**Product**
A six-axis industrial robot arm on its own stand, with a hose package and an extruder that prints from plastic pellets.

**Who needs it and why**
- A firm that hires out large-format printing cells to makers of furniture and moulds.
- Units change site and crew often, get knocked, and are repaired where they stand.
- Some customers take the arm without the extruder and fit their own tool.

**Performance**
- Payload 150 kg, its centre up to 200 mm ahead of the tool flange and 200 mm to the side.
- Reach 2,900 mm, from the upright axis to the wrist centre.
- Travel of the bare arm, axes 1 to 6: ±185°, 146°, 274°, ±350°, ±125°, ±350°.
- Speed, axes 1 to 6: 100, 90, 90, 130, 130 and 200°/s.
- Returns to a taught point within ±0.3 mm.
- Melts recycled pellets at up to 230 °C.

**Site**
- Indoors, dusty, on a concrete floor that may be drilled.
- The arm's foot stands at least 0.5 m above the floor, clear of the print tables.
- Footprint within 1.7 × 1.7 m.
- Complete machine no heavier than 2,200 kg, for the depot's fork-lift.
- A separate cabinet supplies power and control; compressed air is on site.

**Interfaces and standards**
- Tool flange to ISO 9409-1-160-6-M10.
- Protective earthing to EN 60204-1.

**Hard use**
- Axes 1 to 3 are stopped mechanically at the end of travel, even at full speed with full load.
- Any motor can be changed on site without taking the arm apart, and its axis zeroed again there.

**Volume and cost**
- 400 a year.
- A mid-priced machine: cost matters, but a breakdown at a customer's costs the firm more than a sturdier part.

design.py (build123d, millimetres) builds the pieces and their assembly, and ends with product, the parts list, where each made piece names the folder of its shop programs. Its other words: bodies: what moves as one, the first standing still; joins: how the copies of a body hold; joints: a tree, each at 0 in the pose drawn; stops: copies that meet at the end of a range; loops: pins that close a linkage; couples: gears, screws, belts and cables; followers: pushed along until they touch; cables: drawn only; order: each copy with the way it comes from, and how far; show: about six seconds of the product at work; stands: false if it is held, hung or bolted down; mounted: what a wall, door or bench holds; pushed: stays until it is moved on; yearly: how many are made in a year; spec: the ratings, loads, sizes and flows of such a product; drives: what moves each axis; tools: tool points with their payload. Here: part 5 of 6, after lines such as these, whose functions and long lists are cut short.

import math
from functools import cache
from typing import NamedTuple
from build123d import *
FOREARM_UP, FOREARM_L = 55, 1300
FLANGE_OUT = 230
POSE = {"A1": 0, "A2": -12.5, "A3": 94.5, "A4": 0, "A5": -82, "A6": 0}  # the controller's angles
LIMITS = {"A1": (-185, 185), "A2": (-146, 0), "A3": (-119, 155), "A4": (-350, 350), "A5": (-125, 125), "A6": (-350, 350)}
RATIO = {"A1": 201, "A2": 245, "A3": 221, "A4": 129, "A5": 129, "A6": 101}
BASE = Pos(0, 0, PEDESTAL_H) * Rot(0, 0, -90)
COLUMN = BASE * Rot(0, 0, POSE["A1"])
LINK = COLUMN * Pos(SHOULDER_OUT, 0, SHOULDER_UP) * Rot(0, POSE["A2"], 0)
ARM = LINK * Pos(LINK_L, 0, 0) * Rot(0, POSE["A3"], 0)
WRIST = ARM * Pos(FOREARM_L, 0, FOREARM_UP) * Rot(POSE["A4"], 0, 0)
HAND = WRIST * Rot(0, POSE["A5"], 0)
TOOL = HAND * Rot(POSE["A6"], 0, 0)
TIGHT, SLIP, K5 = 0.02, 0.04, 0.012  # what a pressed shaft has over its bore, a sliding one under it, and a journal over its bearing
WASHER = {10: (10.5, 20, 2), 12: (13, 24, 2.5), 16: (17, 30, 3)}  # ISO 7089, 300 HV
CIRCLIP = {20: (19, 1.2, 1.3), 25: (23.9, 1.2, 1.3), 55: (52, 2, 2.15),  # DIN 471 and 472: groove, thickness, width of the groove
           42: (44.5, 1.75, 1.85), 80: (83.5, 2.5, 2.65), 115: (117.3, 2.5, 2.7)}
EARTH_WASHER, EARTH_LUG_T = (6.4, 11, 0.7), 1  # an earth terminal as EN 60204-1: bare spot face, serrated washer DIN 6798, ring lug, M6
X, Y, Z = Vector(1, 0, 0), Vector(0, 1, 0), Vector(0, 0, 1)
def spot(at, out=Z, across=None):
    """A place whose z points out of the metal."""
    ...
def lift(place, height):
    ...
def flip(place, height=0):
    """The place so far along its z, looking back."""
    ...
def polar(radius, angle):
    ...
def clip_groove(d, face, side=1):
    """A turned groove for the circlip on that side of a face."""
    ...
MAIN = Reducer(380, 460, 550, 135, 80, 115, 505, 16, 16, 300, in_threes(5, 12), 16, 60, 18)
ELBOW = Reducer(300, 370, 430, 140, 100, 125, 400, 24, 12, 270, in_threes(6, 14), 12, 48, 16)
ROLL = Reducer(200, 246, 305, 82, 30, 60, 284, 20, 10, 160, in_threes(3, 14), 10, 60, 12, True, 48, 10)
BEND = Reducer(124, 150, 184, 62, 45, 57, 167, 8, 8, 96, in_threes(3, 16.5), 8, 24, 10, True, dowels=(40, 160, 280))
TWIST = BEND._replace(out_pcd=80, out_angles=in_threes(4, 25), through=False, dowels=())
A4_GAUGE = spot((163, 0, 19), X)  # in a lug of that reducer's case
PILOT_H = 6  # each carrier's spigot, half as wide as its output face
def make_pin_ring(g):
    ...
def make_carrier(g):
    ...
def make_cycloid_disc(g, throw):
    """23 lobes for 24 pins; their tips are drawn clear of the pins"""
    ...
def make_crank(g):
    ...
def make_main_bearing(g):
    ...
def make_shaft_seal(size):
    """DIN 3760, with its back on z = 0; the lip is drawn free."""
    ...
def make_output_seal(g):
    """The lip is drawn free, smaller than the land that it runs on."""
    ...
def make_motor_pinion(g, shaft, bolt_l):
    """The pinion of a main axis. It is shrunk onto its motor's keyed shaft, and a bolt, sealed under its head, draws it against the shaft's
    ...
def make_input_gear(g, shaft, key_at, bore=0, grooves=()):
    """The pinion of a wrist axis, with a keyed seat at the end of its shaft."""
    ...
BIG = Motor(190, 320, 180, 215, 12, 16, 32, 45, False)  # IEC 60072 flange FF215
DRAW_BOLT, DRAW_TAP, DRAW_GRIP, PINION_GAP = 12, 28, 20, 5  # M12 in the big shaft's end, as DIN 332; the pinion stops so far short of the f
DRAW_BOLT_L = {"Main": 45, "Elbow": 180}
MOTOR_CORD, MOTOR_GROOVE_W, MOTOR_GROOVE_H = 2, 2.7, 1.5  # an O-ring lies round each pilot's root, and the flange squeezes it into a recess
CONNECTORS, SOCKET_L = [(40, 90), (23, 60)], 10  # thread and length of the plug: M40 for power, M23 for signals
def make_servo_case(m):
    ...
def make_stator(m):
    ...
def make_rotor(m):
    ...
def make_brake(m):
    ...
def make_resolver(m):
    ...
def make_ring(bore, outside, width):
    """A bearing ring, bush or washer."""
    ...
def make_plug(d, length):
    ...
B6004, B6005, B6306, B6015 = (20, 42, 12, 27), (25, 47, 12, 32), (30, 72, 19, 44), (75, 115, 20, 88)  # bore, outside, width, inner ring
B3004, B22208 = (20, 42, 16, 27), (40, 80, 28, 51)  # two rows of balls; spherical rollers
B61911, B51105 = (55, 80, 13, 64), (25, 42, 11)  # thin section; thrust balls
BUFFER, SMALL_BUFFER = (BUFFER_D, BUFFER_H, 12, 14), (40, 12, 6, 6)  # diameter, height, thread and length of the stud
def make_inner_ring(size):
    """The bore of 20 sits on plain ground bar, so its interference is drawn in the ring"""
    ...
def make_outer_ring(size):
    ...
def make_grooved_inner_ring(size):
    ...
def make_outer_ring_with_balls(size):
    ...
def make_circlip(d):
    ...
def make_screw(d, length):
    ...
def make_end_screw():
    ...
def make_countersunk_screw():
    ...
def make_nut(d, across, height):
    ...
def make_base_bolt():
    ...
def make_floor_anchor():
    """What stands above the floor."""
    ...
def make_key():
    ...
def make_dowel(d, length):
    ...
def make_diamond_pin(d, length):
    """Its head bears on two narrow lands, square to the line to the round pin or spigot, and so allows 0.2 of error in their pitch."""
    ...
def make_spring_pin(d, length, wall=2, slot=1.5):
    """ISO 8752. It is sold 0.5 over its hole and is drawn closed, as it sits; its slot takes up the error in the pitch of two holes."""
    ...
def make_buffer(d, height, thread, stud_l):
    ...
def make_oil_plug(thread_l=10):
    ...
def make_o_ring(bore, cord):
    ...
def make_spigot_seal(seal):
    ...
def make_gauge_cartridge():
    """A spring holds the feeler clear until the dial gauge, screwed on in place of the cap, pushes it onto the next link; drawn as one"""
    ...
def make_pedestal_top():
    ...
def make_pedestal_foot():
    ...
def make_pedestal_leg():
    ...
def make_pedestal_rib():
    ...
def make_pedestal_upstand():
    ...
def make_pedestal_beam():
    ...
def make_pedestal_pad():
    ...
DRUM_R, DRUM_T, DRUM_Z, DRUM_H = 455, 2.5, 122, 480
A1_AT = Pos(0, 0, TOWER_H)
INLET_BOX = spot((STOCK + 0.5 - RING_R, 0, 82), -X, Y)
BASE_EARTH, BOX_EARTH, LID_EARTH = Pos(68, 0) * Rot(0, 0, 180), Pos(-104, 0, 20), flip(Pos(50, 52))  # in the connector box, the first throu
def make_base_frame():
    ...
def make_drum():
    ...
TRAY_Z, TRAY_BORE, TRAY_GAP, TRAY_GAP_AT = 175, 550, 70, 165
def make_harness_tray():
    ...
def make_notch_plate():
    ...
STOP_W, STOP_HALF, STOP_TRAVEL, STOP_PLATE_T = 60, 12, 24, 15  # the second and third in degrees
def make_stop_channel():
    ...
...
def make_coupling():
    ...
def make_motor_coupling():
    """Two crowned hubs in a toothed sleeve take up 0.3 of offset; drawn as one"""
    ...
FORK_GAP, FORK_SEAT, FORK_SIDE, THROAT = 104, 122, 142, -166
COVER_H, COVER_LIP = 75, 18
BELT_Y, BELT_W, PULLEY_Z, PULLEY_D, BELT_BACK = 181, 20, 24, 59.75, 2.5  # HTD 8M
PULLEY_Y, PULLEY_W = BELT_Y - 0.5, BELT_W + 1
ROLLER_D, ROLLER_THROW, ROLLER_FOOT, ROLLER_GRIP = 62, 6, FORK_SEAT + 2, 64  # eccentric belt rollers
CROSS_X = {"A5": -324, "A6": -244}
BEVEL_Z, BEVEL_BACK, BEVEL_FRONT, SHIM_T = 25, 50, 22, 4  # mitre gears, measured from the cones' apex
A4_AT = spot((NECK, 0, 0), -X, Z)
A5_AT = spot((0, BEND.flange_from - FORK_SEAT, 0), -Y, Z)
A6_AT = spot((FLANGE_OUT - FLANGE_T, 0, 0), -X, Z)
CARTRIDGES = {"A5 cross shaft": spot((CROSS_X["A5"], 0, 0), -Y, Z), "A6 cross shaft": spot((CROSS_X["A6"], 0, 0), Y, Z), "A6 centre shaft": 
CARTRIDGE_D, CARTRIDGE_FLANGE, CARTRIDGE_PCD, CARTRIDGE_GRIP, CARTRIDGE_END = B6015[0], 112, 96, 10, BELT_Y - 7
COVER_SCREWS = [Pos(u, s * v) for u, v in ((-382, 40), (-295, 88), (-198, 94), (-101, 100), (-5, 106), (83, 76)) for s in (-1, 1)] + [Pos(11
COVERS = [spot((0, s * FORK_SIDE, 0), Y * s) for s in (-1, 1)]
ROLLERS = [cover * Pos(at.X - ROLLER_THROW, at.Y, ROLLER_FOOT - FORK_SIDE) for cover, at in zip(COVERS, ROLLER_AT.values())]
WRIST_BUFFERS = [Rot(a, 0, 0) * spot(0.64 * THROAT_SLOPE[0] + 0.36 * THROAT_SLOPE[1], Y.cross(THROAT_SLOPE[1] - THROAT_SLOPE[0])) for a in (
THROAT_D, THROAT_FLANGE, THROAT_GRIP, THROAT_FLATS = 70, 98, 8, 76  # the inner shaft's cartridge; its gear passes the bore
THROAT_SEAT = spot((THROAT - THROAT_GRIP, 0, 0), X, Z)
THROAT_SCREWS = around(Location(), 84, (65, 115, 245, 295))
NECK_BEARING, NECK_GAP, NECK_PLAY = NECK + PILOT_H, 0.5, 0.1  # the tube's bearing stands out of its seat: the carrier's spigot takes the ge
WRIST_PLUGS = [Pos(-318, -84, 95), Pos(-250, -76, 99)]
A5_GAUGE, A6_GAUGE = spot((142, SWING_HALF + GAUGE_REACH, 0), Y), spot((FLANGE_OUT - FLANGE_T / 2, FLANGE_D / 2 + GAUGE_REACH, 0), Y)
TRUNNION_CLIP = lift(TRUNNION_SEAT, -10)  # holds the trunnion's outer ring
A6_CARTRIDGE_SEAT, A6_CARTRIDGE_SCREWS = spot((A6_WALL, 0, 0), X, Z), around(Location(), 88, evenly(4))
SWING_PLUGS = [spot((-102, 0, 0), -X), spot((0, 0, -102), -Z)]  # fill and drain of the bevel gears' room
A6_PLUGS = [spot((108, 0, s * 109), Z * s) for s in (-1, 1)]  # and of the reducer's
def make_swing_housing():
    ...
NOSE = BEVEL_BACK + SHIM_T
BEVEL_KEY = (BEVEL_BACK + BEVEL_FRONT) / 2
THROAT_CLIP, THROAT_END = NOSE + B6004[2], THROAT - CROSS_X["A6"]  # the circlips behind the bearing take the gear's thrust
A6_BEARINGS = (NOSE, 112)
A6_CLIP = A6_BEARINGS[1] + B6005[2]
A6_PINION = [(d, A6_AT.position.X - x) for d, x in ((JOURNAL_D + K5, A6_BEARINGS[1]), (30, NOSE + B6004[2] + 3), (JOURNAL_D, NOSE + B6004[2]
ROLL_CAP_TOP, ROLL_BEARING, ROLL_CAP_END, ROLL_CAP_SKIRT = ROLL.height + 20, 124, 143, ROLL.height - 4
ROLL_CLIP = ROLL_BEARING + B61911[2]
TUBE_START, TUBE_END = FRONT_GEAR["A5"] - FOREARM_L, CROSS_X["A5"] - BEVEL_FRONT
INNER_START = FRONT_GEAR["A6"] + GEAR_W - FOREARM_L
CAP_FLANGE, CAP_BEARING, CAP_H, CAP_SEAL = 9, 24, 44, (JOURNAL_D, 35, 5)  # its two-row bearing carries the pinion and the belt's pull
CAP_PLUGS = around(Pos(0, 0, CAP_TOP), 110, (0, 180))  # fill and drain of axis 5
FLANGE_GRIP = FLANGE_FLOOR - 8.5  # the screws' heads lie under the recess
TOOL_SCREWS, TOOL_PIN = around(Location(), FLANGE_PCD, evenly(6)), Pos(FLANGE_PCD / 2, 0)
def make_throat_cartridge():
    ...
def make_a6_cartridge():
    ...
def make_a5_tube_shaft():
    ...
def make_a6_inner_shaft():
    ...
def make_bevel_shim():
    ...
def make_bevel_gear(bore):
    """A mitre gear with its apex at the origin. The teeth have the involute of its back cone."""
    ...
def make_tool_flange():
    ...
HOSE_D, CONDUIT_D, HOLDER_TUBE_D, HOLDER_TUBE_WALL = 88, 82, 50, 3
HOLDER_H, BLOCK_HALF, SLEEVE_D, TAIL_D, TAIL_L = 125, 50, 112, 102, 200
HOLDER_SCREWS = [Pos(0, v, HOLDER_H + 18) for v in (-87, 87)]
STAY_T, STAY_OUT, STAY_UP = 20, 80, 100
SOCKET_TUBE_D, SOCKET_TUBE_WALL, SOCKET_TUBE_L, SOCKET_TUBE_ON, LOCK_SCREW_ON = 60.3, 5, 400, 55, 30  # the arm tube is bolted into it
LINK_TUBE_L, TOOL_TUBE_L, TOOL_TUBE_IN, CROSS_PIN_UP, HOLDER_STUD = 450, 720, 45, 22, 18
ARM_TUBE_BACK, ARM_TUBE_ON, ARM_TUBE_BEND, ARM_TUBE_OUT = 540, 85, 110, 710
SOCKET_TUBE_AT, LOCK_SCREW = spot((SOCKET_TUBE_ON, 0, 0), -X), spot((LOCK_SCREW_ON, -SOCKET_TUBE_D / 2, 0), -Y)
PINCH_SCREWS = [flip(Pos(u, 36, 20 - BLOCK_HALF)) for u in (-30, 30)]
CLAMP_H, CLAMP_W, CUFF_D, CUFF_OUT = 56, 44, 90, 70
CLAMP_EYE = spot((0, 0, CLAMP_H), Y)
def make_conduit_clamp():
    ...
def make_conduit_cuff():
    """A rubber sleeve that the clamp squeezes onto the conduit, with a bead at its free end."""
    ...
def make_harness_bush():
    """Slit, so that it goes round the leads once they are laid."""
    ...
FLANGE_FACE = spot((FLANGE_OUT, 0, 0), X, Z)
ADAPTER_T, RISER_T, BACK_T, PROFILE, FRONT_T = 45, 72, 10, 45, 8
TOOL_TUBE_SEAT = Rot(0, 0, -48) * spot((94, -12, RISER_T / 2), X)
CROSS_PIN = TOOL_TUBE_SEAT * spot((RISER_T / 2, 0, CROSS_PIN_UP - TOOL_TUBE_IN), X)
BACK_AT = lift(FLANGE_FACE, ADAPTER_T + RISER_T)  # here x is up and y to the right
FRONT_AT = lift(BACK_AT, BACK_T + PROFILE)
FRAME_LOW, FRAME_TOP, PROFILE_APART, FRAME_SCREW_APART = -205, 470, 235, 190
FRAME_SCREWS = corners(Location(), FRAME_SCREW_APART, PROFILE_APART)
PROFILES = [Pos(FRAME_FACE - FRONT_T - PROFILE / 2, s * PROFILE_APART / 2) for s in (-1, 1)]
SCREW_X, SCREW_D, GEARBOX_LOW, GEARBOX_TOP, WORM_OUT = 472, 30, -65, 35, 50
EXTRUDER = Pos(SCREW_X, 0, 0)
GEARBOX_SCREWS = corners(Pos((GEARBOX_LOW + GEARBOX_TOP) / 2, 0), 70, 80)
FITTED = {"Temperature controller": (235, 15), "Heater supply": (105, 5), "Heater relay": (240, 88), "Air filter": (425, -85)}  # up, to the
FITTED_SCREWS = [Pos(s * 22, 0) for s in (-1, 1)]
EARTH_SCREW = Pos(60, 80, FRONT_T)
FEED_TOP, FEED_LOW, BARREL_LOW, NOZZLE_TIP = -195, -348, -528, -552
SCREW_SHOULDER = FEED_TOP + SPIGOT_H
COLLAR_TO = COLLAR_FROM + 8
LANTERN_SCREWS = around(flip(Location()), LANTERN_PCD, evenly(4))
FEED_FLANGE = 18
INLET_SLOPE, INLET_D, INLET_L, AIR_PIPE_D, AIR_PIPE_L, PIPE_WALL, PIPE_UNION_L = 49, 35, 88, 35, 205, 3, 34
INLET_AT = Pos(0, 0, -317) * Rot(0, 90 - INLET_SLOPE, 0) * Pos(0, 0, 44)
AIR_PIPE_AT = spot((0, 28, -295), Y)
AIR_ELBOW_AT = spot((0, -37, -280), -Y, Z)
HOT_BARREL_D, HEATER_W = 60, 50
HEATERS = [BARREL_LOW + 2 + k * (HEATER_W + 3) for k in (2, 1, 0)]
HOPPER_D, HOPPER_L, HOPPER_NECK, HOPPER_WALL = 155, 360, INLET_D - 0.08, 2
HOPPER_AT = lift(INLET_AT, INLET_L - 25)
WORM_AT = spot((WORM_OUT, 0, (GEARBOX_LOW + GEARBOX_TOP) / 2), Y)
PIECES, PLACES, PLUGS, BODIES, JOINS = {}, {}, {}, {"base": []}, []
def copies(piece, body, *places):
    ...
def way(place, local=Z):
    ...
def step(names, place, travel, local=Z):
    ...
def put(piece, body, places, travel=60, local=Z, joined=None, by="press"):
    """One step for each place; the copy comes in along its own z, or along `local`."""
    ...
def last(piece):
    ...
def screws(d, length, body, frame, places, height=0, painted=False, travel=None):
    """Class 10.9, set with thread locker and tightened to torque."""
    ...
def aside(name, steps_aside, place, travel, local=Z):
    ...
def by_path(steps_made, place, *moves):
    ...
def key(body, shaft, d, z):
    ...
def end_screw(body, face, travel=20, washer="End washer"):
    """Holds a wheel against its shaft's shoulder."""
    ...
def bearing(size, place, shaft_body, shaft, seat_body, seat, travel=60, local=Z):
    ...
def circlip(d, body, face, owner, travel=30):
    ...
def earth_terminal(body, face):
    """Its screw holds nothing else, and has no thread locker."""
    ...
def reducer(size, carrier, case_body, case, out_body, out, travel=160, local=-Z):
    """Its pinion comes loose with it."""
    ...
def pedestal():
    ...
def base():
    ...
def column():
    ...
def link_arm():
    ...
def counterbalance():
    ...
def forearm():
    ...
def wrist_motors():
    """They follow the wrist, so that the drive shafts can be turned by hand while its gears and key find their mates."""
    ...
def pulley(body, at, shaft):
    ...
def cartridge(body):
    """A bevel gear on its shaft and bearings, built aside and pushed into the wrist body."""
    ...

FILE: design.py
def wrist():
    """Its bevel gears and the reducers of axes 5 and 6 run in fluid grease behind sealed bearings; each room has a fill and a drain.
    Anaerobic flange sealant closes the cartridges' flanges, and the output faces of axes 4 and 5, whose screws pass through the lubricant"""
    a4, a5, a6, flange = ARM * Pos(FOREARM_L, 0, FOREARM_UP) * A4_AT, WRIST * A5_AT, HAND * A6_AT, TOOL * flip(A6_AT)
    line, hand_line, cap = WRIST * spot((0, 0, 0), X, Z), HAND * spot((0, 0, 0), X, Z), lift(WRIST * A5_AT, BEND.flange_to)
    pinion = (put("A6 cartridge", "hand", hand_line) + put("A6 input gear", "A6 input", a6, 120)
              + bearing(6004, lift(hand_line, A6_BEARINGS[0]), "A6 input", "A6 input gear-1", "hand", "A6 cartridge-1", 60, -Z)
              + bearing(6005, lift(hand_line, A6_BEARINGS[1]), "A6 input", "A6 input gear-1", "hand", "A6 cartridge-1")
              + circlip(JOURNAL_D, "A6 input", lift(hand_line, A6_CLIP), "A6 input gear-1") + put("Bevel shim", "A6 input", lift(hand_line, BEVEL_BACK), 40, -Z)
              + key("A6 input", hand_line, SHAFT_D, BEVEL_KEY) + put("Bevel gear", "A6 input", hand_line, 40, -Z, "A6 input gear-1") + end_screw("A6 input", flip(hand_line, BEVEL_FRONT)))
    hand = (put("Swing housing", "hand", HAND) + aside("A6 pinion", pinion, hand_line, 220) + screws(6, 20, "hand", HAND * A6_CARTRIDGE_SEAT, A6_CARTRIDGE_SCREWS, CARTRIDGE_GRIP)
            + reducer("Wrist", "A6", "hand", a6, "flange", TOOL * A6_AT, 200) + screws(8, 30, "hand", a6, TWIST.case_holes(flip(Location(), TWIST.flange_from)))
            + bearing(6015, lift(HAND * TRUNNION_CLIP, -B6015[2]), "wrist", "Bevel cartridge-3", "hand", "Swing housing-1")  # only a push fit on the cartridge
            + circlip(B6015[1], "hand", HAND * TRUNNION_CLIP, "Swing housing-1") + put("Oil plug", "hand", [HAND * p for p in SWING_PLUGS + A6_PLUGS], 20)
            + put("Tool flange", "flange", flange) + screws(8, 20, "flange", flange, TWIST.out_holes(Location()), FLANGE_GRIP)
            + put("Spring pin", "hand", [HAND * lift(p, -10) * Rot(0, 0, a + 90) for p, a in zip(BEND.dowel_holes(A5_AT), BEND.dowels)], 40, Z, "Swing housing-1")
            + put("Gauge cartridge", "hand", HAND * A6_GAUGE, 25))
    apex = lift(line, CROSS_X["A6"])
    inner_shaft = (put("A6 inner shaft", "A6 rotor", line) + circlip(SHAFT_D, "A6 rotor", lift(apex, BEVEL_FRONT - CIRCLIP[SHAFT_D][1]), "A6 inner shaft-1", 60)
                   + key("A6 rotor", apex, SHAFT_D, BEVEL_KEY) + put("Bevel gear", "A6 rotor", apex, joined="A6 inner shaft-1") + put("Bevel shim", "A6 rotor", lift(apex, BEVEL_BACK))
                   + aside("throat", put("Throat cartridge", "wrist", apex) + bearing(6004, lift(apex, NOSE), "A6 rotor", "A6 inner shaft-1", "wrist", "Throat cartridge-1")
                           + circlip(B6004[1], "wrist", lift(apex, THROAT_CLIP), "Throat cartridge-1"), apex, 30)
                   + circlip(SHAFT_D, "A6 rotor", lift(apex, THROAT_CLIP), "A6 inner shaft-1") + put("Sealing cap", "wrist", lift(line, THROAT - 7), 20, Z, "Throat cartridge-1"))
    tube = (put("A5 tube shaft", "A5 tube", line) + key("A5 tube", line, TUBE_D, CROSS_X["A5"] - BEVEL_KEY) + put("Tube bevel gear", "A5 tube", flip(line, CROSS_X["A5"]), 40, -Z, "A5 tube shaft-1")
            + bearing(6306, lift(line, NECK_BEARING), "A5 tube", "A5 tube shaft-1", "wrist", "Wrist body-1", 230, -Z)
            + put("Inner shaft seal", "A5 tube", flip(line, TUBE_END), 20, -Z, "A5 tube shaft-1"))
    carrier = WRIST * A4_AT
    roll = reducer("Roll", "Roll", "forearm", a4, "wrist", carrier) + put("Tube seal", "wrist", lift(carrier, 1 - PILOT_H), 20, -Z, "Roll carrier-1")
    roll_cap = (put("Roll bearing cap", "wrist", carrier) + put("Roll input gear", "A4 input", a4, 100, -Z)
                + bearing(61911, lift(carrier, ROLL_BEARING), "A4 input", "Roll input gear-1", "wrist", "Roll bearing cap-1")
                + circlip(B61911[0], "A4 input", lift(a4, ROLL_CLIP), "Roll input gear-1", 40) + circlip(B61911[1], "wrist", lift(carrier, ROLL_CLIP), "Roll bearing cap-1", 40)
                + [s for seat in (lift(line, FRONT_GEAR["A4"] - FOREARM_L), lift(a4, ROLL.pinion_from())) for s in put("Needle bearing", "A4 input", seat, 80, -Z, "Roll input gear-1")])
    gear_cap = (put("Gear cap", "wrist", cap) + put("Input seal", "wrist", flip(cap, CAP_BEARING - 0.5), 60, -Z, "Gear cap-1") + put("A5 input gear", "A5 input", a5, 100, -Z)
                + bearing(3004, lift(cap, CAP_BEARING), "A5 input", "A5 input gear-1", "wrist", "Gear cap-1") + circlip(B3004[1], "wrist", lift(cap, CAP_BEARING + B3004[2]), "Gear cap-1")
                + put("Oil plug", "wrist", [cap * p for p in CAP_PLUGS], 20))
    unit = (put("Wrist body", "wrist", WRIST) + aside("tube shaft", tube, line, 90, -Z) + aside("inner shaft", inner_shaft, line, 480)
            + screws(6, 20, "wrist", WRIST * THROAT_SEAT, THROAT_SCREWS, THROAT_GRIP) + put("Wrist buffer", "wrist", [WRIST * p for p in WRIST_BUFFERS], 120)
            + aside("roll reducer", roll, a4, 260) + aside("roll cap", roll_cap, a4, 200) + screws(10, 120, "wrist", WRIST, ROLL.out_holes(A4_AT), ROLL_CAP_TOP))
    for axis, body, d, shaft in (("A4", "A4 input", ROLL_INPUT_D, "Roll input gear-1"), ("A5", "A5 tube", TUBE_D, "A5 tube shaft-1")):
        unit += key(body, line, d, FRONT_GEAR[axis] - FOREARM_L + GEAR_W / 2) + put(f"{axis} gear", body, lift(line, FRONT_GEAR[axis] - FOREARM_L), 90, -Z, shaft)
    unit += (key("A6 rotor", line, SHAFT_D, INNER_START + GEAR_W / 2) + aside("hand", hand, WRIST, 260, X)
             + reducer("Wrist", "A5", "wrist", a5, "hand", HAND * A5_AT, 100, Z) + screws(8, 80, "hand", HAND, BEND.out_holes(A5_AT), BEND.height)
             + aside("gear cap", gear_cap, cap, 40) + screws(8, 35, "wrist", cap, BEND.case_holes(Location()), CAP_FLANGE))
    pulleys = {"A5 input": spot((0, 0, 0), -Y, Z), **CARTRIDGES}
    unit += pulley("A5 input", WRIST * pulleys["A5 input"], "A5 input gear-1") + [s for body in CARTRIDGES for s in cartridge(body)]
    for axis, cover, roller in zip(CROSS_X, COVERS, ROLLERS):
        unit += put(f"{axis} belt", "wrist", WRIST * lift(cover, BELT_Y - FORK_SIDE))
        unit += [s for body, at in pulleys.items() if body.startswith(axis) for s in end_screw(body, WRIST * lift(at, PULLEY_Y + PULLEY_W), 20, "Outer belt guide")]
        unit += put("Tension roller", "wrist", WRIST * roller) + screws(8, 80, "wrist", WRIST, [roller], ROLLER_GRIP)
        unit += put("Wrist cover", "wrist", WRIST * cover) + screws(6, 30, "wrist", WRIST * cover, COVER_SCREWS, COVER_LIP, True)
    unit += put("Oil plug", "wrist", [WRIST * p for p in WRIST_PLUGS], 20) + put("Gauge cartridge", "wrist", WRIST * A5_GAUGE, 25)
    order = aside("wrist", unit, line, 220)
    for hole in ROLL.case_holes(flip(Location(), ROLL.flange_from + ROLL.recess)):
        order += by_path(screws(10, 40, "forearm", a4, [hole], 0, True), a4, (0, 0, -52), (hole.position.X, hole.position.Y, 0))
    return order + put("Gauge cartridge", "forearm", a4 * A4_GAUGE, 25)


def extruder():
    face, back, front, axis = TOOL * FLANGE_FACE, TOOL * BACK_AT, TOOL * FRONT_AT, TOOL * EXTRUDER
    gear_motor = copies("Worm gearbox", "flange", axis) + copies("Extruder motor", "flange", axis * WORM_AT) + copies("Worm wheel", "screw", axis)
    head = put("Tool front plate", "flange", front) + [step(gear_motor, front, 40)] + screws(8, 20, "flange", front, [flip(p) for p in GEARBOX_SCREWS])
    for name, at in FITTED.items():
        head += put(name, "flange", front * Pos(*at, FRONT_T)) + screws(6, 16, "flange", front * Pos(*at), [flip(p) for p in FITTED_SCREWS])
    head += earth_terminal("flange", front * EARTH_SCREW)
    feed = (put("Feed housing", "flange", axis) + put("Inlet pipe", "flange", axis * INLET_AT, 50, Z, "Feed housing-1", "weld")
            + put("Air pipe", "flange", axis * AIR_PIPE_AT, 30, Z, "Feed housing-1", "weld") + put("Air elbow", "flange", axis * AIR_ELBOW_AT, 20, Z, "Feed housing-1", "weld")
            + put("Pipe union", "flange", axis * lift(AIR_PIPE_AT, AIR_PIPE_L), 20, Z, "Air pipe-1", "weld"))
    # The hopper's neck is pushed onto its pipe by hand and held there by the clip
    hopper = put("Hopper", "flange", axis * HOPPER_AT, joined="Inlet pipe-1") + put("Hopper clip", "flange", axis * lift(HOPPER_AT, 8) * Rot(0, 0, 90), 30, -Z, "Hopper-1", "clamp")
    screw = (put("Extruder screw", "screw", axis) + bearing(6005, lift(axis, SCREW_SHOULDER), "screw", "Extruder screw-1", "flange", None, 260)
             + put("Thrust collar", "screw", axis, 260) + bearing(51105, lift(axis, COLLAR_TO), "screw", "Extruder screw-1", "flange", None, 260))
    head += (put("Bearing lantern", "flange", axis, 30, -Z) + aside("screw", screw, axis, 260, -Z) + aside("feed", feed, axis, 340, -Z)
             + screws(8, 160, "flange", lift(axis, FEED_TOP - FEED_FLANGE), LANTERN_SCREWS) + put("Extruder barrel", "flange", axis, 200, -Z)
             + put("Band heater", "flange", [lift(axis, z) * Rot(0, 0, -90) for z in HEATERS], 200, -Z, "Extruder barrel-1", "clamp")
             + put("Nozzle", "flange", axis, 30, -Z))
    return (put("Small diamond pin", "flange", face * lift(TOOL_PIN, -10), 20, Z, "Tool flange-1") + put("Tool adapter", "flange", face) + put("Tool riser", "flange", lift(face, ADAPTER_T))
            + put("Tool tube", "flange", TOOL_TUBE, 60, Z, "Tool riser-1") + put("Cross pin", "flange", lift(face, ADAPTER_T) * lift(CROSS_PIN, 1 - RISER_T), 80, Z, "Tool riser-1")
            + put("Tool back plate", "flange", back) + screws(10, 140, "flange", back, TOOL_SCREWS, BACK_T)
            + put("Tool profile", "flange", [TOOL * p for p in PROFILES], 40, X)
            + [s for k, p in enumerate(PROFILES) for s in put("Profile cap", "flange", TOOL * lift(p, FRAME_LOW), 15, -Z, f"Tool profile-{k + 1}")]
            + aside("extruder", head, front, 60) + screws(8, 65, "flange", front, FRAME_SCREWS, FRONT_T) + aside("hopper", hopper, axis * HOPPER_AT, 40))


LINK_FOOT, ARM_FOOT = LINK_OWN * LINK_PAD, ARM * ARM_PAD * Rot(0, 0, 180)
STAY, STAY_EYE = spot((-STAY_T / 2, 0, FOOT_T), X, Y), Pos(0, STAY_OUT, FOOT_T + STAY_UP)
LINK_TUBE = LINK_FOOT * STAY_EYE
ARM_TUBE = ARM_FOOT * STAY_EYE * Rot(0, 0, 180)
TOOL_TUBE = TOOL * lift(FLANGE_FACE, ADAPTER_T) * lift(TOOL_TUBE_SEAT, -TOOL_TUBE_IN)
TUBE_CLAMPS = [LINK_TUBE * Pos(125, 0) * Rot(22, 0, 0), ARM_TUBE * Pos(ARM_TUBE_ON + ARM_TUBE_BEND, 520) * Rot(0, 0, 90) * Rot(-48, 0, 0),
               TOOL_TUBE * Pos(0, 0, 540) * Rot(0, -90, 0) * Rot(-90, 0, 0)]
HOLDERS = [COLUMN * ANGLE_AT * ANGLE_STUD * Rot(0, 0, -30)] + [lift(clamp, BLOCK_HALF) * Rot(0, 0, swivel) for clamp, swivel in zip(TUBE_CLAMPS, (32, 122, -95))]

def hose_package():
    order = put("Holder angle", "column", COLUMN * ANGLE_AT) + screws(8, 20, "column", COLUMN * ANGLE_AT, ANGLE_SCREWS)
    for stay, name, body, pad, tube in (("Tube stay", "Link tube", "link arm", LINK_FOOT, LINK_TUBE * spot((-40, 0, 0), X, Z)),
                                        ("Socket stay", "Socket tube", "forearm", ARM_FOOT, ARM_TUBE * SOCKET_TUBE_AT)):
        support = put("Tube foot", body, pad) + put(stay, body, pad * STAY, 30, Y, last("Tube foot"), "weld") + put(name, body, tube, 100, Z, last(stay), "weld")
        if name == "Socket tube":
            support += put("Arm tube", body, ARM_TUBE, 620, X) + screws(10, 80, body, ARM_TUBE, [LOCK_SCREW]) + put("Tube nut", body, ARM_TUBE * flip(LOCK_SCREW, -SOCKET_TUBE_D), 25)
        order += aside(name.lower(), support, pad, 60) + screws(10, 25, body, pad, FOOT_SCREWS, FOOT_T)
    for body, clamp, tube in zip(("link arm", "forearm", "flange"), TUBE_CLAMPS, ("Link tube-1", "Arm tube-1", "Tool tube-1")):
        block = put("Link tube clamp" if body == "link arm" else "Tube clamp", body, clamp, joined=tube, by="clamp")
        order += aside(f"{body} clamp", block + screws(10, 60, body, clamp, PINCH_SCREWS, travel=90), clamp, 330, X)
    for body, holder in zip(("column", "link arm", "forearm", "flange"), HOLDERS):
        sleeve, clips = holder * spot((0, 0, HOLDER_H), X), (54, TAIL_L - 36) if body == "forearm" else (54,)
        order += put("Hose holder", body, holder, 20) + put("Hose sleeve", body, sleeve, 100, Z, last("Hose holder"), "clamp") + screws(8, 35, body, holder, HOLDER_SCREWS)
        order += put("Sleeve clip", body, [lift(sleeve, z) for z in clips], 160, Z, last("Hose sleeve"), "clamp")
    order += put("Holder nut", "column", flip(HOLDERS[0], -ANGLE_T), 20)
    for body, tube, ends in (("link arm", "Link tube-1", [LINK_TUBE * spot((-40, 0, 0), -X), LINK_TUBE * spot((LINK_TUBE_L - 40, 0, 0), X)]),
                             ("forearm", "Arm tube-1", [ARM_TUBE * spot((-ARM_TUBE_BACK, 0, 0), -X), ARM_TUBE * spot((ARM_TUBE_ON + ARM_TUBE_BEND, ARM_TUBE_BEND + ARM_TUBE_OUT, 0), Y)]),
                             ("flange", "Tool tube-1", [lift(TOOL_TUBE, TOOL_TUBE_L)])):
        order += put("Tube cap", body, ends, 20, Z, tube)
    return order


ORDER = pedestal() + base() + column() + counterbalance() + link_arm() + forearm() + wrist() + wrist_motors() + extruder() + hose_package()


# ---------------------------------------------------------------- joints and drive trains
def hinge(name, on, moves, place, local=Z, **more):
    return {"name": name, "type": "hinge", "on": on, "moves": moves, "at": list(place.position), "axis": way(place, local), **more}


def main_axis(name, on, moves, place, local):
    return hinge(name, on, moves, place, local, range=[limit - POSE[name] for limit in LIMITS[name]])


def geared(follows, drive, ratio, *between, **more):
    return {"follows": follows, "drive": drive, "ratio": ratio, "between": list(between), **more}


STROKE = [CYLINDER_FROM + BOTTOM_SPIGOT - PISTON_FROM - BALANCER_L, CYLINDER_TO - GLAND_IN - PISTON_FROM - PISTON_H - BALANCER_L]
JOINTS = [
    # The ranges are the bare robot's. With this hose package and tool the cell's software limits are A1 +-90, A4 and A6 +-175, and A5 from -105;
    # within them its programs combine the wrist axes only as far as the 1,570 of hose between the last two holders reach
    main_axis("A1", "base", "column", COLUMN * A1_AT, Z), main_axis("A2", "column", "link arm", LINK, Y), main_axis("A3", "link arm", "forearm", ARM, Y),
    main_axis("A4", "forearm", "wrist", WRIST, X), main_axis("A5", "wrist", "hand", HAND, Y), main_axis("A6", "hand", "flange", TOOL * Pos(FLANGE_OUT, 0), X),
    hinge("A1 rotor", "column", "A1 rotor", COLUMN * A1_MOTOR), hinge("A2 rotor", "column", "A2 rotor", COLUMN * A2_MOTOR), hinge("A3 rotor", "forearm", "A3 rotor", ARM * A3_MOTOR),
    # The A6 rotor has its bearings in the forearm and the A6 centre shaft in the wrist body; each is counted from the next link, with which the controller turns it
    *[hinge(f"{axis} rotor", "wrist" if axis == "A6" else "forearm", f"{axis} rotor", ARM * seat, -Z) for axis, seat in WRIST_MOTORS.items()],
    *[hinge(f"{axis} shaft", "forearm", f"{axis} shaft", ARM * on_arm_axis(0, SHAFT_LINES[axis])) for axis in ("A4", "A5")],
    hinge("A4 input", "forearm", "A4 input", WRIST * A4_AT, -Z), hinge("A5 tube", "wrist", "A5 tube", WRIST * A4_AT, -Z),
    *[hinge(body, "hand" if body == "A6 centre shaft" else "wrist", body, WRIST * at) for body, at in CARTRIDGES.items()],
    hinge("A5 input", "wrist", "A5 input", WRIST * A5_AT), hinge("A6 input", "hand", "A6 input", HAND * A6_AT, -Z),
    hinge("extruder", "flange", "screw", TOOL * EXTRUDER),
    hinge("balancer swing", "column", "cylinder", COLUMN * Pos(PIVOT), Y),
    {"name": "balancer stroke", "type": "slide", "on": "cylinder", "moves": "rod", "at": list(BALANCER.position), "axis": way(BALANCER), "range": STROKE},
    hinge("trailing stop", "base", "stop block", BASE * A1_AT,
          range=[-STOP_TRAVEL, STOP_TRAVEL])]  # it lies in its cast channel, with 2.5 to spare on each side, and the column plate keeps it from coming out
COUPLES = [
    geared("A1 rotor", "A1", 1 - RATIO["A1"], "Main input gear-1", "Main crank-1", unit=True),
    geared("A2 rotor", "A2", RATIO["A2"], "Main input gear-2", "Main crank-4", unit=True),
    geared("A3 rotor", "A3", 1 - RATIO["A3"], "Elbow input gear-1", "Elbow crank-1", unit=True),
    geared("A4 input", "A4", RATIO["A4"], "Roll input gear-1", "Roll crank-1", unit=True),
    geared("A4 shaft", "A4 input", -1, "Spur gear-2", "A4 gear-1"), geared("A4 rotor", "A4 shaft", -1, "Spur gear-5", "Spur gear-1"),
    geared("A5 input", "A5", RATIO["A5"], "A5 input gear-1", "Wrist crank-4", unit=True),
    {"follows": "A5 cross shaft", "drive": "A5 input", "between": ["Pulley-2", "Pulley-1"], "belt": "A5 belt-1"},
    geared("A5 tube", "A5 cross shaft", 1, "Tube bevel gear-1", "Bevel gear-3"),
    geared("A5 shaft", "A5 tube", -1, "Spur gear-4", "A5 gear-1"), geared("A5 rotor", "A5 shaft", -1, "Spur gear-6", "Spur gear-3"),
    geared("A6 input", "A6", RATIO["A6"], "A6 input gear-1", "Wrist crank-1", unit=True),
    geared("A6 centre shaft", "A6 input", -1, "Bevel gear-5", "Bevel gear-1"),
    {"follows": "A6 cross shaft", "drive": "A6 centre shaft", "between": ["Pulley-3", "Pulley-4"], "belt": "A6 belt-1"},
    geared("A6 rotor", "A6 cross shaft", -1, "Bevel gear-2", "Bevel gear-4")]
DRIVES = [  # the A6 motor turns with A5 as well as with A4
    {"joint": axis, "by": [f"{size} motor stator-{k}", f"{size} motor rotor-{k}"], "rated": rated, "peak": peak, "speed": speed, "brake": True, **coupled}
    for axis, size, k, rated, peak, speed, coupled in (
        ("A1", "Main", 1, 5200, 13000, 100, {}), ("A2", "Main", 2, 6600, 16000, 90, {}), ("A3", "Main", 3, 5000, 12000, 90, {}),
        ("A4", "Wrist", 1, 1150, 2800, 130, {}), ("A5", "Wrist", 2, 800, 2000, 130, {"with": "A4"}), ("A6", "Wrist", 3, 600, 1500, 200, {"with": "A4"}))
] + [{"joint": "extruder", "by": ["Worm gearbox-1", "Worm wheel-1"], "rated": 50, "peak": 90, "speed": 280}]


# ---------------------------------------------------------------- cables and hoses
def via(body, frame, *points):
    return [(body, (frame * Pos(p)).position, None) for p in points]


def along(body, place, *heights, sense=1):
    """Stations on a place's z, heading with it or against it."""
    return [(body, lift(place, z).position, Vector(way(place)) * sense) for z in heights]


def round_drum(body, frame, z, *angles):
    sense = math.copysign(1, angles[1] - angles[0])
    return [s for a in angles for s in along(body, frame * Rot(0, 0, a) * spot((HARNESS_R, 0, z), Y), 0, sense=sense)]


def headed(route):
    chords = [(b[1] - a[1]).normalized() for a, b in zip(route, route[1:])]
    return [(body, at, heading or (before + after).normalized()) for (body, at, heading), before, after in zip(route, chords[:1] + chords, chords + chords[-1:])]


def strand(route, u, v):
    """One line of a bundle, u and v beside its middle."""
    stations, across = [], Z
    for body, at, heading in headed(route):
        before = stations[-1][2] if stations else heading
        across = (across - (before + heading) * across.dot(heading) / (1 + before.dot(heading))).normalized()
        stations.append((body, at + across * u + heading.cross(across) * v, heading))
    return stations


def cable(d, finish, route):
    return {"d": d, "finish": finish, "through": [[body, list(at), list(heading)] for body, at, heading in headed(route)]}


def plug(axis, k):
    """Into the motor's power plug (0) or resolver plug (1)."""
    return along("column" if axis in ("A1", "A2") else "forearm", PLUGS[axis][k], CONNECTORS[k][1], sense=-1)


def from_inlet(k, u=0, v=0):
    """From the back of the motor socket (0), data socket (1) or tool socket (2)."""
    return along("base", BASE * lift(INLET_BOX, LID_Z) * INLETS[k][0] * Pos(u, v), -22, sense=-1)


def from_board(k):
    """To the back of that socket of the resolver box."""
    box = COLUMN * RESOLVER_BOX
    return along("column", box * Pos(BOARD_SOCKETS[k]), BOARD_Z + BOARD_T + BOARD_SOCKET_H) + along("column", box * GLANDS[k], -GLAND_STUD)


def box_plug(k, sense=1):
    return along("column", COLUMN * RESOLVER_BOX * GLANDS[k], SIGNAL_HEX + SIGNAL_PLUG[1], sense=sense)


def to_earth(body, face):
    return along(body, face * LUG_BARREL, EARTH_WASHER[2], sense=-1)


POWER, SIGNAL, EARTH, RUBBER, CLEAR_HOSE, SIGNAL_D = "#141414 plastic", "#1f1f22 plastic", "#8fae2a plastic", "black rubber", "#aab4d2 plastic", 6
LOOP_D, LOOP_LOW, LOOP_HIGH = 54, TRAY_Z + DRUM_T + 28, 460
LOOP = (  # its conduit lies on the tray and doubles back in a bend that rolls round the drum, half as far as the column turns
    along("base", BASE * INLET_BOX, -14, -CONDUIT_GLAND_L, sense=-1)
    + via("base", BASE, (-350, 50, 118), (*polar(350, 148), 200)) + round_drum("base", BASE, LOOP_LOW, 105, 70, 40) + via("base", BASE, (*polar(HARNESS_R, 22), 332))
    + round_drum("column", COLUMN, LOOP_HIGH, 40, 70, 100, 130, 158) + along("column", COLUMN * SLOT_COVER_AT, -CONDUIT_GLAND_L, -14))
IN_BASE = len(LOOP) + 3
SHOULDER_SHEATH = (via("column", COLUMN, (-385, -245, 760), (-230, -335, 735), (-30, -460, 770), (180, -560, 920))
                   + along("link arm", LINK_OWN * HUB_COVER_AT, 25, -5, sense=-1) + along("link arm", LINK_OWN * HARNESS_CLIP * CLIP_EYE, -10, 25))
# The elbow's conduit is clamped only on the forearm, and slides through the link arm's mouth: 715 come out as axis 3 goes to -119 degrees.
# Behind it the tied leads lie in a loop, whose near bend rolls toward the far one and can give 770
STORE_NEAR, STORE_FAR = 150, 535
STORE = [s for at, heading in (((300, 145, 52), X), ((STORE_FAR, 120, 48), X), ((STORE_FAR + 135, -15, 48), -Y), ((STORE_FAR, -150, 48), -X),
                               ((STORE_NEAR, -155, 62), -X), ((STORE_NEAR - 110, -50, 88), Y + Z / 4)) for s in along("link arm", LINK_OWN * spot(at, heading), 0)]
CONDUIT = (along("link arm", LINK_OWN * spot((STORE_NEAR, 55, 112), X), 0) + via("link arm", LINK_OWN, (640, 25, 112), (800, 25, 120), (1015, -25, 245), (1085, -170, 220))
           + via("forearm", ARM, (310, -275, -165)) + along("forearm", ARM * CLAMP_PAD * CLAMP_EYE, -CUFF_OUT - 4, 24))
ELBOW_SHEATH = via("forearm", ARM, (315, -200, 150), (210, -180, 195)) + along("forearm", ARM * HARNESS_PORTS[0], 20, sense=-1)
HARNESS = (from_inlet(0) + along("base", BASE * INLET_BOX, 20, sense=-1) + LOOP + along("column", COLUMN * SLOT_COVER_AT, 20) + via("column", COLUMN, (-428, -85, 755))
           + SHOULDER_SHEATH + STORE + CONDUIT + ELBOW_SHEATH + along("forearm", ARM * HARNESS_PORTS[1], 20))
LEADS = {  # the power lead's diameter and place in the bundle, and the resolver lead's place
    "A1": (13, polar(11.5, 305), None), "A2": (13, polar(11.5, 235), None), "A3": (13, polar(11.5, 90), polar(9, 210)),
    "A4": (10, polar(11.5, 25), polar(9, 250)), "A5": (10, (0, 0), polar(9, 290)), "A6": (10, polar(11.5, 155), polar(9, 330))}


def sheath(part):
    """A conduit over that part of the harness."""
    first = HARNESS.index(part[0])
    return headed(HARNESS)[first:first + len(part)]


def branch(axis, k):
    """From the end of the bundle, or from the resolver box, to a plug"""
    if axis == "A1":
        return via("column", COLUMN, *(((-330, 20, 800),), ((-230, 150, 760), (-235, 70, 900)))[k]) + plug(axis, k)
    if axis == "A2":
        return via("column", COLUMN, *(((-330, 110, 745), (-100, 190, 735), (90, 275, 695), (280, 260, 715)), ((-20, 250, 682), (110, 300, 680), (300, 280, 720)))[k]) + plug(axis, k)
    if axis == "A3":
        return via("forearm", ARM, (70, 215, 185), (-140, 280 + 60 * k, 160), (-270, 298 + 70 * k, 80)) + plug(axis, k)
    up = FOREARM_UP + SHAFT_LINES[axis] * 1.3 + 8 - 16 * k
    return via("forearm", ARM, (85, 160, 190), (-70, 135, 165), *[(-160, 125, 50)][:axis == "A5"], (-225, 111, up), (-295, 111, up)) + plug(axis, k)


def hose_through(body, holder, sense):
    return along(body, holder * spot((0, 0, HOLDER_H), X), *(-55, TAIL_L)[::sense], sense=sense)


HOSE = (hose_through("column", HOLDERS[0], 1) + via("column", COLUMN, (60, -670, 515), (440, -715, 425)) + via("link arm", COLUMN, (790, -745, 590), (905, -740, 860))
        + hose_through("link arm", HOLDERS[1], 1) + via("link arm", ARM, (-125, -770, -200)) + via("forearm", ARM, (-155, -690, 100), (-135, -420, 420), (-112, -95, 485), (-105, 140, 420))
        + hose_through("forearm", HOLDERS[2], -1) + via("forearm", ARM, (320, 625, 375), (385, 640, 80), (570, 590, -100)) + via("flange", ARM, (900, 550, -70))
        + hose_through("flange", HOLDERS[3], -1))
SUPPLY = (via("base", BASE, (-630, -290, 50), (-700, -350, -140), (-710, -460, -270), (-710, -580, -5)) + via("column", COLUMN, (-740, -545, 620), (-640, -450, 820)) + HOSE
          + via("flange", TOOL, (540, 530, 290), (620, 470, 420), (470, 370, 610), (366, 160, 650), (335, -60, 590), (365, -180, 440)) + along("flange", TOOL * Pos(388, -178), 265, sense=-1))
LINES = [(20, "#2f9e3a plastic", (11, 11)), (18, "#c8202c plastic", (11, -11)), (22, RUBBER, (-11, -11)), (22, RUBBER, (-11, 11))]  # air, sensor, heaters, gear motor
LINE_ENDS = [strand(SUPPLY, *beside)[-1:] for _, _, beside in LINES]
AIR_FITTING = [(body, at + heading * k, heading) for body, at, heading in LINE_ENDS[0] for k in (0, 28)]  # reduces the air line to its thin hose
TIES = [(28.5, headed(SUPPLY)[k]) for k in (4, 5, -6, -4, -2, -1)] + [(20, tied) for tied in STORE]


def on_tool(*points):
    return via("flange", TOOL, *points)


def terminal(at, out, sense=-1):
    return along("flange", TOOL * spot(at, out), 0, sense=sense)


CABLES = [cable(SIGNAL_D, SIGNAL, from_inlet(1) + strand(HARNESS, *polar(15, 192))[1:IN_BASE]
                + via("column", COLUMN, (-330, 85, 715)) + box_plug(6, -1))] + [cable(4, SIGNAL, from_board(k)) for k in range(len(GLANDS))]
for number, (axis, (d, power_at, signal_at)) in zip((1, 0, 2, 3, 4, 5), LEADS.items()):
    CABLES.append(cable(d, POWER, strand(HARNESS, *power_at)[:None if signal_at else IN_BASE] + branch(axis, 0)))
    shared = via("column", COLUMN, (-290, 70 + 7 * number, 700)) + strand(HARNESS, *signal_at)[IN_BASE:] if signal_at else []
    CABLES.append(cable(SIGNAL_D, SIGNAL, box_plug(number) + shared + branch(axis, 1)))
CABLES += [cable(d, finish, along("base", BASE * INLET_BOX * gland, 22) + strand(SUPPLY, *beside)) for (d, finish, beside), gland in zip(LINES, TOOL_GLANDS)]
CABLES += [cable(4, "black plastic", [s for a in range(0, 361, 60) for s in along(body, spot(at, heading) * Rot(0, 0, a) * spot((r, 0, a / 90 - 8), Y), 0)])
           for r, (body, at, heading) in TIES]  # cable ties
CABLES += [cable(5, POWER, from_inlet(2, 0, gland.position.Y / 4) + along("base", BASE * INLET_BOX * gland, -GLAND_STUD, 22)) for gland in TOOL_GLANDS]
CABLES += [
    *[cable(5, EARTH, from_inlet(0, *polar(24, angle)) + to_earth("base", BASE * INLET_BOX * face))
      for angle, face in ((0, BASE_EARTH), (180, BOX_EARTH), (60, Pos(0, 0, LID_Z) * LID_EARTH))],
    cable(5, EARTH, strand(HARNESS, *polar(15, 350))[:IN_BASE + 6] + to_earth("link arm", LINK_OWN * LINK_EARTH)),
    cable(4, EARTH, terminal((440, -60, 90), -Y, 1) + to_earth("flange", TOOL * FRONT_AT * EARTH_SCREW)),
    cable(HOSE_D, "#f5d312 plastic", HOSE), cable(CONDUIT_D, RUBBER, sheath(CONDUIT)), cable(LOOP_D, RUBBER, sheath(LOOP)),
    cable(SHEATH_D, RUBBER, sheath(SHOULDER_SHEATH)), cable(SHEATH_D, RUBBER, sheath(CONDUIT[-1:] + ELBOW_SHEATH)),
    cable(UNION_D, RUBBER, along("cylinder", BALANCER * MANIFOLD_AT * HOSE_PORT, UNION_L) + along("cylinder", BALANCER * BARREL_AT * OIL_PORT, UNION_L, sense=-1)),
    cable(20, "brass", AIR_FITTING), cable(8, CLEAR_HOSE, AIR_FITTING[1:] + on_tool((440, -190, 190), (490, -180, 330)) + terminal((482, -60, 386), -Z)),
    cable(26, CLEAR_HOSE, terminal((482, 195, 425), Y, 1) + on_tool((530, 300, 280), (625, 285, 15), (590, 320, -240), (520, 370, -345)) + along("flange", TOOL * EXTRUDER * AIR_PIPE_AT, AIR_PIPE_L + PIPE_UNION_L, sense=-1)),
    cable(26, CLEAR_HOSE, along("flange", TOOL * EXTRUDER * AIR_ELBOW_AT * spot((58, 0, 62), X), 0) + on_tool((535, -100, -112), (610, -70, -190), (640, -60, -325))),
    cable(7, "#c8202c plastic", LINE_ENDS[1] + on_tool((450, -140, 110), (550, -50, 75), (575, 60, 150)) + terminal((500, 22.5, 250), Y)),
    cable(8, "#f2622a plastic", LINE_ENDS[2] + on_tool((380, -170, 180), (324, -165, 90), (384, -160, 30), (450, -156, 110), (395, -152, 175), (335, -148, 100), (420, -150, 50))
          + terminal((440, -60, 108), -Y)),
    cable(10, RUBBER, LINE_ENDS[3] + on_tool((320, -130, 170), (320, 110, 160), (410, 195, 100)) + terminal((474, 200, 77), -X)),
    cable(5, "white plastic", terminal((440, -60, 140), -Y, 1) + terminal((450, -95, 195), -Z)),  # fuse to relay
    cable(5, "white plastic", terminal((440, 50, 140), Y, 1) + on_tool((450, 75, 175)) + terminal((450, 22.5, 205), Y)),  # fuse to controller
    cable(3, "#6b6f70 plastic", terminal((430, -52.5, 180), -Y, 1) + on_tool((432, -122, 120), (432, -120, -100), (424, -138, -290), (428, -124, HEATERS[1] + 38))
          + terminal((SCREW_X, -HOT_BARREL_D / 2 - 18, HEATERS[1] + 38), -Y)),  # thermocouple
    cable(2, "white plastic", on_tool((561, 20, 180)) + via("flange", TOOL * EXTRUDER * HOPPER_AT, (-HOPPER_D / 2 - 1, 0, HOPPER_L - 5))),  # the hopper's stay
    cable(4, "white plastic", terminal((450, -88, 285), Z, 1) + on_tool((455, -55, 330)) + terminal((460, -20, 297.5), Z)),  # controller to relay
    *[cable(7, "#6b6f70 plastic", terminal((430, -100, 195), -Z, 1) + on_tool((425, -110, -100), (416, -130, -290), (420, -120, z)) + terminal((SCREW_X, -HOT_BARREL_D / 2 - 18, z), -Y))
      for z in (heater + HEATER_W / 2 for heater in HEATERS)]]


def placed(piece, shape):
    return [place * shape for place in PLACES[piece]]


if __name__ == "__main__":
    assembly = Compound(children=[
        *placed("Pedestal foot", make_pedestal_foot()),  # Pedestal foot
        *placed("Pedestal leg", make_pedestal_leg()),  # Pedestal leg
        *placed("Pedestal rib", make_pedestal_rib()),  # Pedestal rib
        *placed("Pedestal beam", make_pedestal_beam()),  # Pedestal beam
        *placed("Pedestal top", make_pedestal_top()),  # Pedestal top
        *placed("Pedestal pad", make_pedestal_pad()),  # Pedestal pad
        *placed("Pedestal upstand", make_pedestal_upstand()),  # Pedestal upstand
        *placed("Floor anchor", make_floor_anchor()),  # Floor anchor
        *placed("Drum", make_drum()),  # Drum
        *placed("Harness tray", make_harness_tray()),  # Harness tray
        *placed("Notch plate", make_notch_plate()),  # Notch plate
        *placed("Guard gusset", make_guard_gusset()),  # Guard gusset
        *placed("Guard shelf", make_guard_shelf()),  # Guard shelf
        *placed("Guard post", make_guard_post()),  # Guard post
        *placed("Stop block", make_stop_block()),  # Stop block
        *placed("Stop plate", make_stop_plate()),  # Stop plate
        *placed("Stop screw", make_countersunk_screw()),  # Stop screw
        *placed("Base pin", make_dowel(16, 40)),  # Base pin
        *placed("Diamond pin", make_diamond_pin(16, 40)),  # Diamond pin
        *placed("Base frame", make_base_frame()),  # Base frame
        *placed("Base washer", make_ring(25, 44, 4)),  # Base washer
        *placed("Base bolt", make_base_bolt()),  # Base bolt
        *placed("Screw M8x16", make_screw(8, 16)),  # Screw M8x16
        *placed("Stop channel", make_stop_channel()),  # Stop channel
        *placed("Screw M16x45", make_screw(16, 45)),  # Screw M16x45
        *placed("Connector box", make_connector_box()),  # Connector box
        *placed("Conduit gland", make_conduit_gland()),  # Conduit gland
        *placed("Gland nut", make_nut(CONDUIT_THREAD, CONDUIT_HEX, 7)),  # Gland nut
        *placed("Screw M6x20", make_screw(6, 20)),  # Screw M6x20
        *placed("Lid gasket", make_lid_gasket()),  # Lid gasket
        *placed("Socket lid", make_socket_lid()),  # Socket lid
        *placed("Screw M6x16", make_screw(6, 16)),  # Screw M6x16
        *placed("Motor socket", make_panel_socket(INLETS[0][1])),  # Motor socket
        *placed("Data socket", make_panel_socket(INLETS[1][1])),  # Data socket
        *placed("Tool socket", make_panel_socket(INLETS[2][1])),  # Tool socket
        *placed("Screw M4x8", make_screw(4, 8)),  # Screw M4x8
        *placed("Earth washer", make_ring(*EARTH_WASHER)),  # Earth washer
        *placed("Earth lug", make_earth_lug()),  # Earth lug
        *placed("Earth screw", make_screw(6, 12)),  # Earth screw
        *placed("Line coupling", make_cable_gland()),  # Line coupling
        *placed("Column", make_column()),  # Column
        *placed("Column plate", make_column_plate()),  # Column plate
        *placed("Screw M10x35", make_screw(10, 35)),  # Screw M10x35
        *placed("Cam rail", make_cam_rail()),  # Cam rail
        *placed("Painted screw M6x30", make_screw(6, 30)),  # Painted screw M6x30
        *placed("Stop dog", make_stop_dog()),  # Stop dog
        *placed("Screw M16x60", make_screw(16, 60)),  # Screw M16x60
        *placed("Main pin ring", make_pin_ring(MAIN)),  # Main pin ring
        *placed("Main output seal", make_output_seal(MAIN)),  # Main output seal
        *placed("Main spigot seal", make_spigot_seal(MAIN.seal())),  # Main spigot seal
        *placed("Main output bearing", make_main_bearing(MAIN)),  # Main output bearing
        *placed("Main carrier", make_carrier(MAIN)),  # Main carrier
        *placed("Main crank", make_crank(MAIN)),  # Main crank
        *placed("Main front disc", make_cycloid_disc(MAIN, 1)),  # Main front disc
        *placed("Main rear disc", make_cycloid_disc(MAIN, -1)),  # Main rear disc
        *placed("Main input gear", make_motor_pinion(MAIN, [(54, MOTOR_SEAT - PINION_GAP)], DRAW_BOLT_L["Main"])),  # Main input gear
        *placed("Oil plug", make_oil_plug()),  # Oil plug
        *placed("Main motor case", make_servo_case(BIG)),  # Main motor case
        *placed("Main motor stator", make_stator(BIG)),  # Main motor stator
        *placed("Main motor brake", make_brake(BIG)),  # Main motor brake
        *placed("Main motor resolver", make_resolver(BIG)),  # Main motor resolver
        *placed("Main motor bearing", make_ring(BIG.shaft + 5, 0.45 * BIG.square, 16)),  # Main motor bearing
        *placed("Main motor rotor", make_rotor(BIG)),  # Main motor rotor
        *placed("Main motor seal", make_o_ring(BIG.pilot, MOTOR_CORD)),  # Main motor seal
        *placed("Screw M12x45", make_screw(12, 45)),  # Screw M12x45
        *placed("Screw M12x35", make_screw(12, 35)),  # Screw M12x35
        *placed("Motor plug", make_plug(*CONNECTORS[0])),  # Motor plug
        *placed("Resolver plug", make_plug(*CONNECTORS[1])),  # Resolver plug
        *placed("Buffer", make_buffer(*BUFFER)),  # Buffer
        *placed("Gauge cartridge", make_gauge_cartridge()),  # Gauge cartridge
        *placed("Balancer bracket", make_balancer_bracket()),  # Balancer bracket
        *placed("Resolver box", make_resolver_box()),  # Resolver box
        *placed("Resolver board", make_resolver_board()),  # Resolver board
        *placed("Screw M3x8", make_screw(3, 8)),  # Screw M3x8
        *placed("Signal socket", make_signal_socket()),  # Signal socket
        *placed("Signal plug", make_plug(*SIGNAL_PLUG)),  # Signal plug
        *placed("Box lid", make_box_lid()),  # Box lid
        *placed("Slot cover", make_slot_cover()),  # Slot cover
        *placed("Screw M6x12", make_screw(6, 12)),  # Screw M6x12
        *placed("Piston rod", make_piston_rod()),  # Piston rod
        *placed("Piston", make_piston()),  # Piston
        *placed("Piston seal", make_u_cup(CYLINDER_BORE - 2 * CUP_W)),  # Piston seal
        *placed("Piston guide", make_ring(CYLINDER_BORE - 2 * STRIP_T, CYLINDER_BORE - 0.08, PISTON_GUIDE_W)),  # Piston guide
        *placed("Balancer gland", make_balancer_gland()),  # Balancer gland

        *placed("Rod guide", make_ring(ROD_D + 0.08, ROD_D + 2 * STRIP_T, ROD_GUIDE_W)),  # Rod guide
        *placed("Rod seal", make_u_cup(ROD_D)),  # Rod seal
        *placed("Rod wiper", make_rod_wiper()),  # Rod wiper
        *placed("Gland seal", make_o_ring(80, 2)),  # Gland seal
        *placed("Back-up ring", make_ring(GLAND_ROOT, MOUTH_D, BACK_UP_T)),  # Back-up ring
        *placed("Balancer barrel", make_balancer_barrel()),  # Balancer barrel
        *placed("Balancer bottom", make_balancer_bottom()),  # Balancer bottom
        *placed("Cylinder eye", make_cylinder_eye()),  # Cylinder eye
        *placed("Manifold", make_manifold()),  # Manifold
        *placed("Weld union", make_weld_union()),  # Weld union
        *placed("Rod eye", make_rod_eye()),  # Rod eye
        *placed("Breather", make_breather()),  # Breather
        *placed("Balancer pin", make_balancer_pin()),  # Balancer pin
        *placed("Thrust washer", make_thrust_washer()),  # Thrust washer
        *placed("Bearing 22208 inner", make_inner_ring(B22208)),  # Bearing 22208 inner
        *placed("Bearing 22208 outer", make_outer_ring(B22208)),  # Bearing 22208 outer
        *placed("Circlip 80", make_circlip(80)),  # Circlip 80
        *placed("Pin retainer", make_pin_retainer()),  # Pin retainer
        *placed("Gallery plug", make_oil_plug(PLUG_THREAD)),  # Gallery plug
        *placed("Accumulator", make_accumulator()),  # Accumulator
        *placed("Filling valve", make_filling_valve()),  # Filling valve
        *placed("Test coupling", make_test_coupling()),  # Test coupling
        *placed("Pressure gauge", make_pressure_gauge()),  # Pressure gauge
        *placed("Screw M12x75", make_screw(12, 75)),  # Screw M12x75
        *placed("Link arm", make_link_arm()),  # Link arm
        *placed("Dowel", make_dowel(10, 20)),  # Dowel
        *placed("Small diamond pin", make_diamond_pin(10, 20)),  # Small diamond pin
        *placed("Spring pin", make_spring_pin(10, 20)),  # Spring pin
        *placed("Link arm head", make_link_arm_head()),  # Link arm head
        *placed("Washer M12", make_ring(*WASHER[12])),  # Washer M12
        *placed("Screw M12x50", make_screw(12, 50)),  # Screw M12x50
        *placed("Washer M16", make_ring(*WASHER[16])),  # Washer M16
        *placed("Harness clip", make_harness_clip()),  # Harness clip
        *placed("Hub cover", make_hub_cover()),  # Hub cover
        *placed("Painted screw M6x12", make_screw(6, 12)),  # Painted screw M6x12
        *placed("Grommet", make_grommet()),  # Grommet
        *placed("Painted screw M12x60", make_screw(12, 60)),  # Painted screw M12x60
        *placed("Forearm", make_forearm()),  # Forearm
        *placed("Elbow seal", make_shaft_seal(ELBOW_SEAL)),  # Elbow seal
        *placed("Elbow pin ring", make_pin_ring(ELBOW)),  # Elbow pin ring
        *placed("Elbow output seal", make_output_seal(ELBOW)),  # Elbow output seal
        *placed("Elbow spigot seal", make_spigot_seal(ELBOW.seal())),  # Elbow spigot seal
        *placed("Elbow output bearing", make_main_bearing(ELBOW)),  # Elbow output bearing
        *placed("Elbow carrier", make_carrier(ELBOW)),  # Elbow carrier
        *placed("Elbow crank", make_crank(ELBOW)),  # Elbow crank
        *placed("Elbow front disc", make_cycloid_disc(ELBOW, 1)),  # Elbow front disc
        *placed("Elbow rear disc", make_cycloid_disc(ELBOW, -1)),  # Elbow rear disc
        *placed("Elbow input gear", make_motor_pinion(ELBOW, ELBOW_PINION, DRAW_BOLT_L["Elbow"])),  # Elbow input gear
        *placed("Screw M12x180", make_screw(12, 180)),  # Screw M12x180
        *placed("Painted screw M12x45", make_screw(12, 45)),  # Painted screw M12x45
        *placed("Gauge plate", make_gauge_plate()),  # Gauge plate
        *placed("Painted screw M12x50", make_screw(12, 50)),  # Painted screw M12x50
        *placed("Painted screw M12x55", make_screw(12, 55)),  # Painted screw M12x55
        *placed("A4 drive shaft", make_a4_drive_shaft()),  # A4 drive shaft
        *placed("A5 drive shaft", make_a5_drive_shaft()),  # A5 drive shaft
        *placed("A6 drive shaft", make_a6_drive_shaft()),  # A6 drive shaft
        *placed("Spacer", make_spacer()),  # Spacer
        *placed("Shaft seal", make_shaft_seal(SHAFT_SEAL)),  # Shaft seal
        *placed("Washer M10", make_ring(*WASHER[10])),  # Washer M10
        *placed("Sealing washer", make_ring(*SEALING_WASHER)),  # Sealing washer
        *placed("Screw M10x45", make_screw(10, 45)),  # Screw M10x45
        *placed("Bearing 6005 inner", make_grooved_inner_ring(B6005)),  # Bearing 6005 inner
        *placed("Bearing 6005 outer", make_outer_ring_with_balls(B6005)),  # Bearing 6005 outer
        *placed("Circlip 25", make_circlip(25)),  # Circlip 25
        *placed("Bearing keeper", make_bearing_keeper()),  # Bearing keeper
        *placed("Key", make_key()),  # Key
        *placed("Spur gear", make_spur_gear()),  # Spur gear
        *placed("End washer", make_end_washer()),  # End washer
        *placed("End screw", make_end_screw()),  # End screw
        *placed("Motor coupling", make_motor_coupling()),  # Motor coupling
        *placed("Coupling", make_coupling()),  # Coupling
        *placed("Motor housing", make_motor_housing()),  # Motor housing
        *placed("Housing seal", make_housing_seal()),  # Housing seal
        *placed("Screw M10x80", make_screw(10, 80)),  # Screw M10x80
        *placed("Harness duct", make_harness_duct()),  # Harness duct
        *placed("Harness bush", make_harness_bush()),  # Harness bush
        *placed("Conduit clamp", make_conduit_clamp()),  # Conduit clamp
        *placed("Conduit cuff", make_conduit_cuff()),  # Conduit cuff
        *placed("Painted screw M8x90", make_screw(8, 90)),  # Painted screw M8x90
        *placed("Swing housing", make_swing_housing()),  # Swing housing
        *placed("Wrist pin ring", make_pin_ring(BEND)),  # Wrist pin ring
        *placed("Wrist output seal", make_output_seal(BEND)),  # Wrist output seal
        *placed("Wrist spigot seal", make_spigot_seal(BEND.seal())),  # Wrist spigot seal
        *placed("Wrist output bearing", make_main_bearing(BEND)),  # Wrist output bearing
        *placed("A6 carrier", make_carrier(TWIST)),  # A6 carrier
        *placed("Wrist crank", make_crank(BEND)),  # Wrist crank
        *placed("Wrist front disc", make_cycloid_disc(BEND, 1)),  # Wrist front disc
        *placed("Wrist rear disc", make_cycloid_disc(BEND, -1)),  # Wrist rear disc
        *placed("A6 input gear", make_input_gear(TWIST, A6_PINION, A6_AT.position.X - BEVEL_KEY, grooves=[clip_groove(JOURNAL_D, A6_AT.position.X - A6_CLIP, -1)])),  # A6 input gear
        *placed("A6 cartridge", make_a6_cartridge()),  # A6 cartridge
        *placed("Screw M8x30", make_screw(8, 30)),  # Screw M8x30
        *placed("Bevel gear", make_bevel_gear(SHAFT_D - TIGHT)),  # Bevel gear
        *placed("Bearing 6015 inner", make_grooved_inner_ring(B6015)),  # Bearing 6015 inner
        *placed("Bearing 6015 outer", make_outer_ring_with_balls(B6015)),  # Bearing 6015 outer
        *placed("Circlip 115", make_circlip(115)),  # Circlip 115
        *placed("Tool flange", make_tool_flange()),  # Tool flange
        *placed("Screw M8x20", make_screw(8, 20)),  # Screw M8x20
        *placed("A6 inner shaft", make_a6_inner_shaft()),  # A6 inner shaft
        *placed("Circlip 20", make_circlip(20)),  # Circlip 20
        *placed("Bevel shim", make_bevel_shim()),  # Bevel shim
        *placed("Throat cartridge", make_throat_cartridge()),  # Throat cartridge
        *placed("Bearing 6004 inner", make_grooved_inner_ring(B6004)),  # Bearing 6004 inner
        *placed("Bearing 6004 outer", make_outer_ring_with_balls(B6004)),  # Bearing 6004 outer
        *placed("Circlip 42", make_circlip(42)),  # Circlip 42
        *placed("Sealing cap", make_ring(0, B6004[1], 7)),  # Sealing cap
        *placed("A5 tube shaft", make_a5_tube_shaft()),  # A5 tube shaft
        *placed("Tube bevel gear", make_bevel_gear(TUBE_D)),  # Tube bevel gear
        *placed("Bearing 6306 inner", make_grooved_inner_ring(B6306)),  # Bearing 6306 inner
        *placed("Bearing 6306 outer", make_outer_ring_with_balls(B6306)),  # Bearing 6306 outer
        *placed("Roll pin ring", make_pin_ring(ROLL)),  # Roll pin ring
        *placed("Roll output seal", make_output_seal(ROLL)),  # Roll output seal
        *placed("Roll spigot seal", make_spigot_seal(ROLL.seal())),  # Roll spigot seal
        *placed("Roll output bearing", make_main_bearing(ROLL)),  # Roll output bearing
        *placed("Roll carrier", make_carrier(ROLL)),  # Roll carrier
        *placed("Roll crank", make_crank(ROLL)),  # Roll crank
        *placed("Roll front disc", make_cycloid_disc(ROLL, 1)),  # Roll front disc
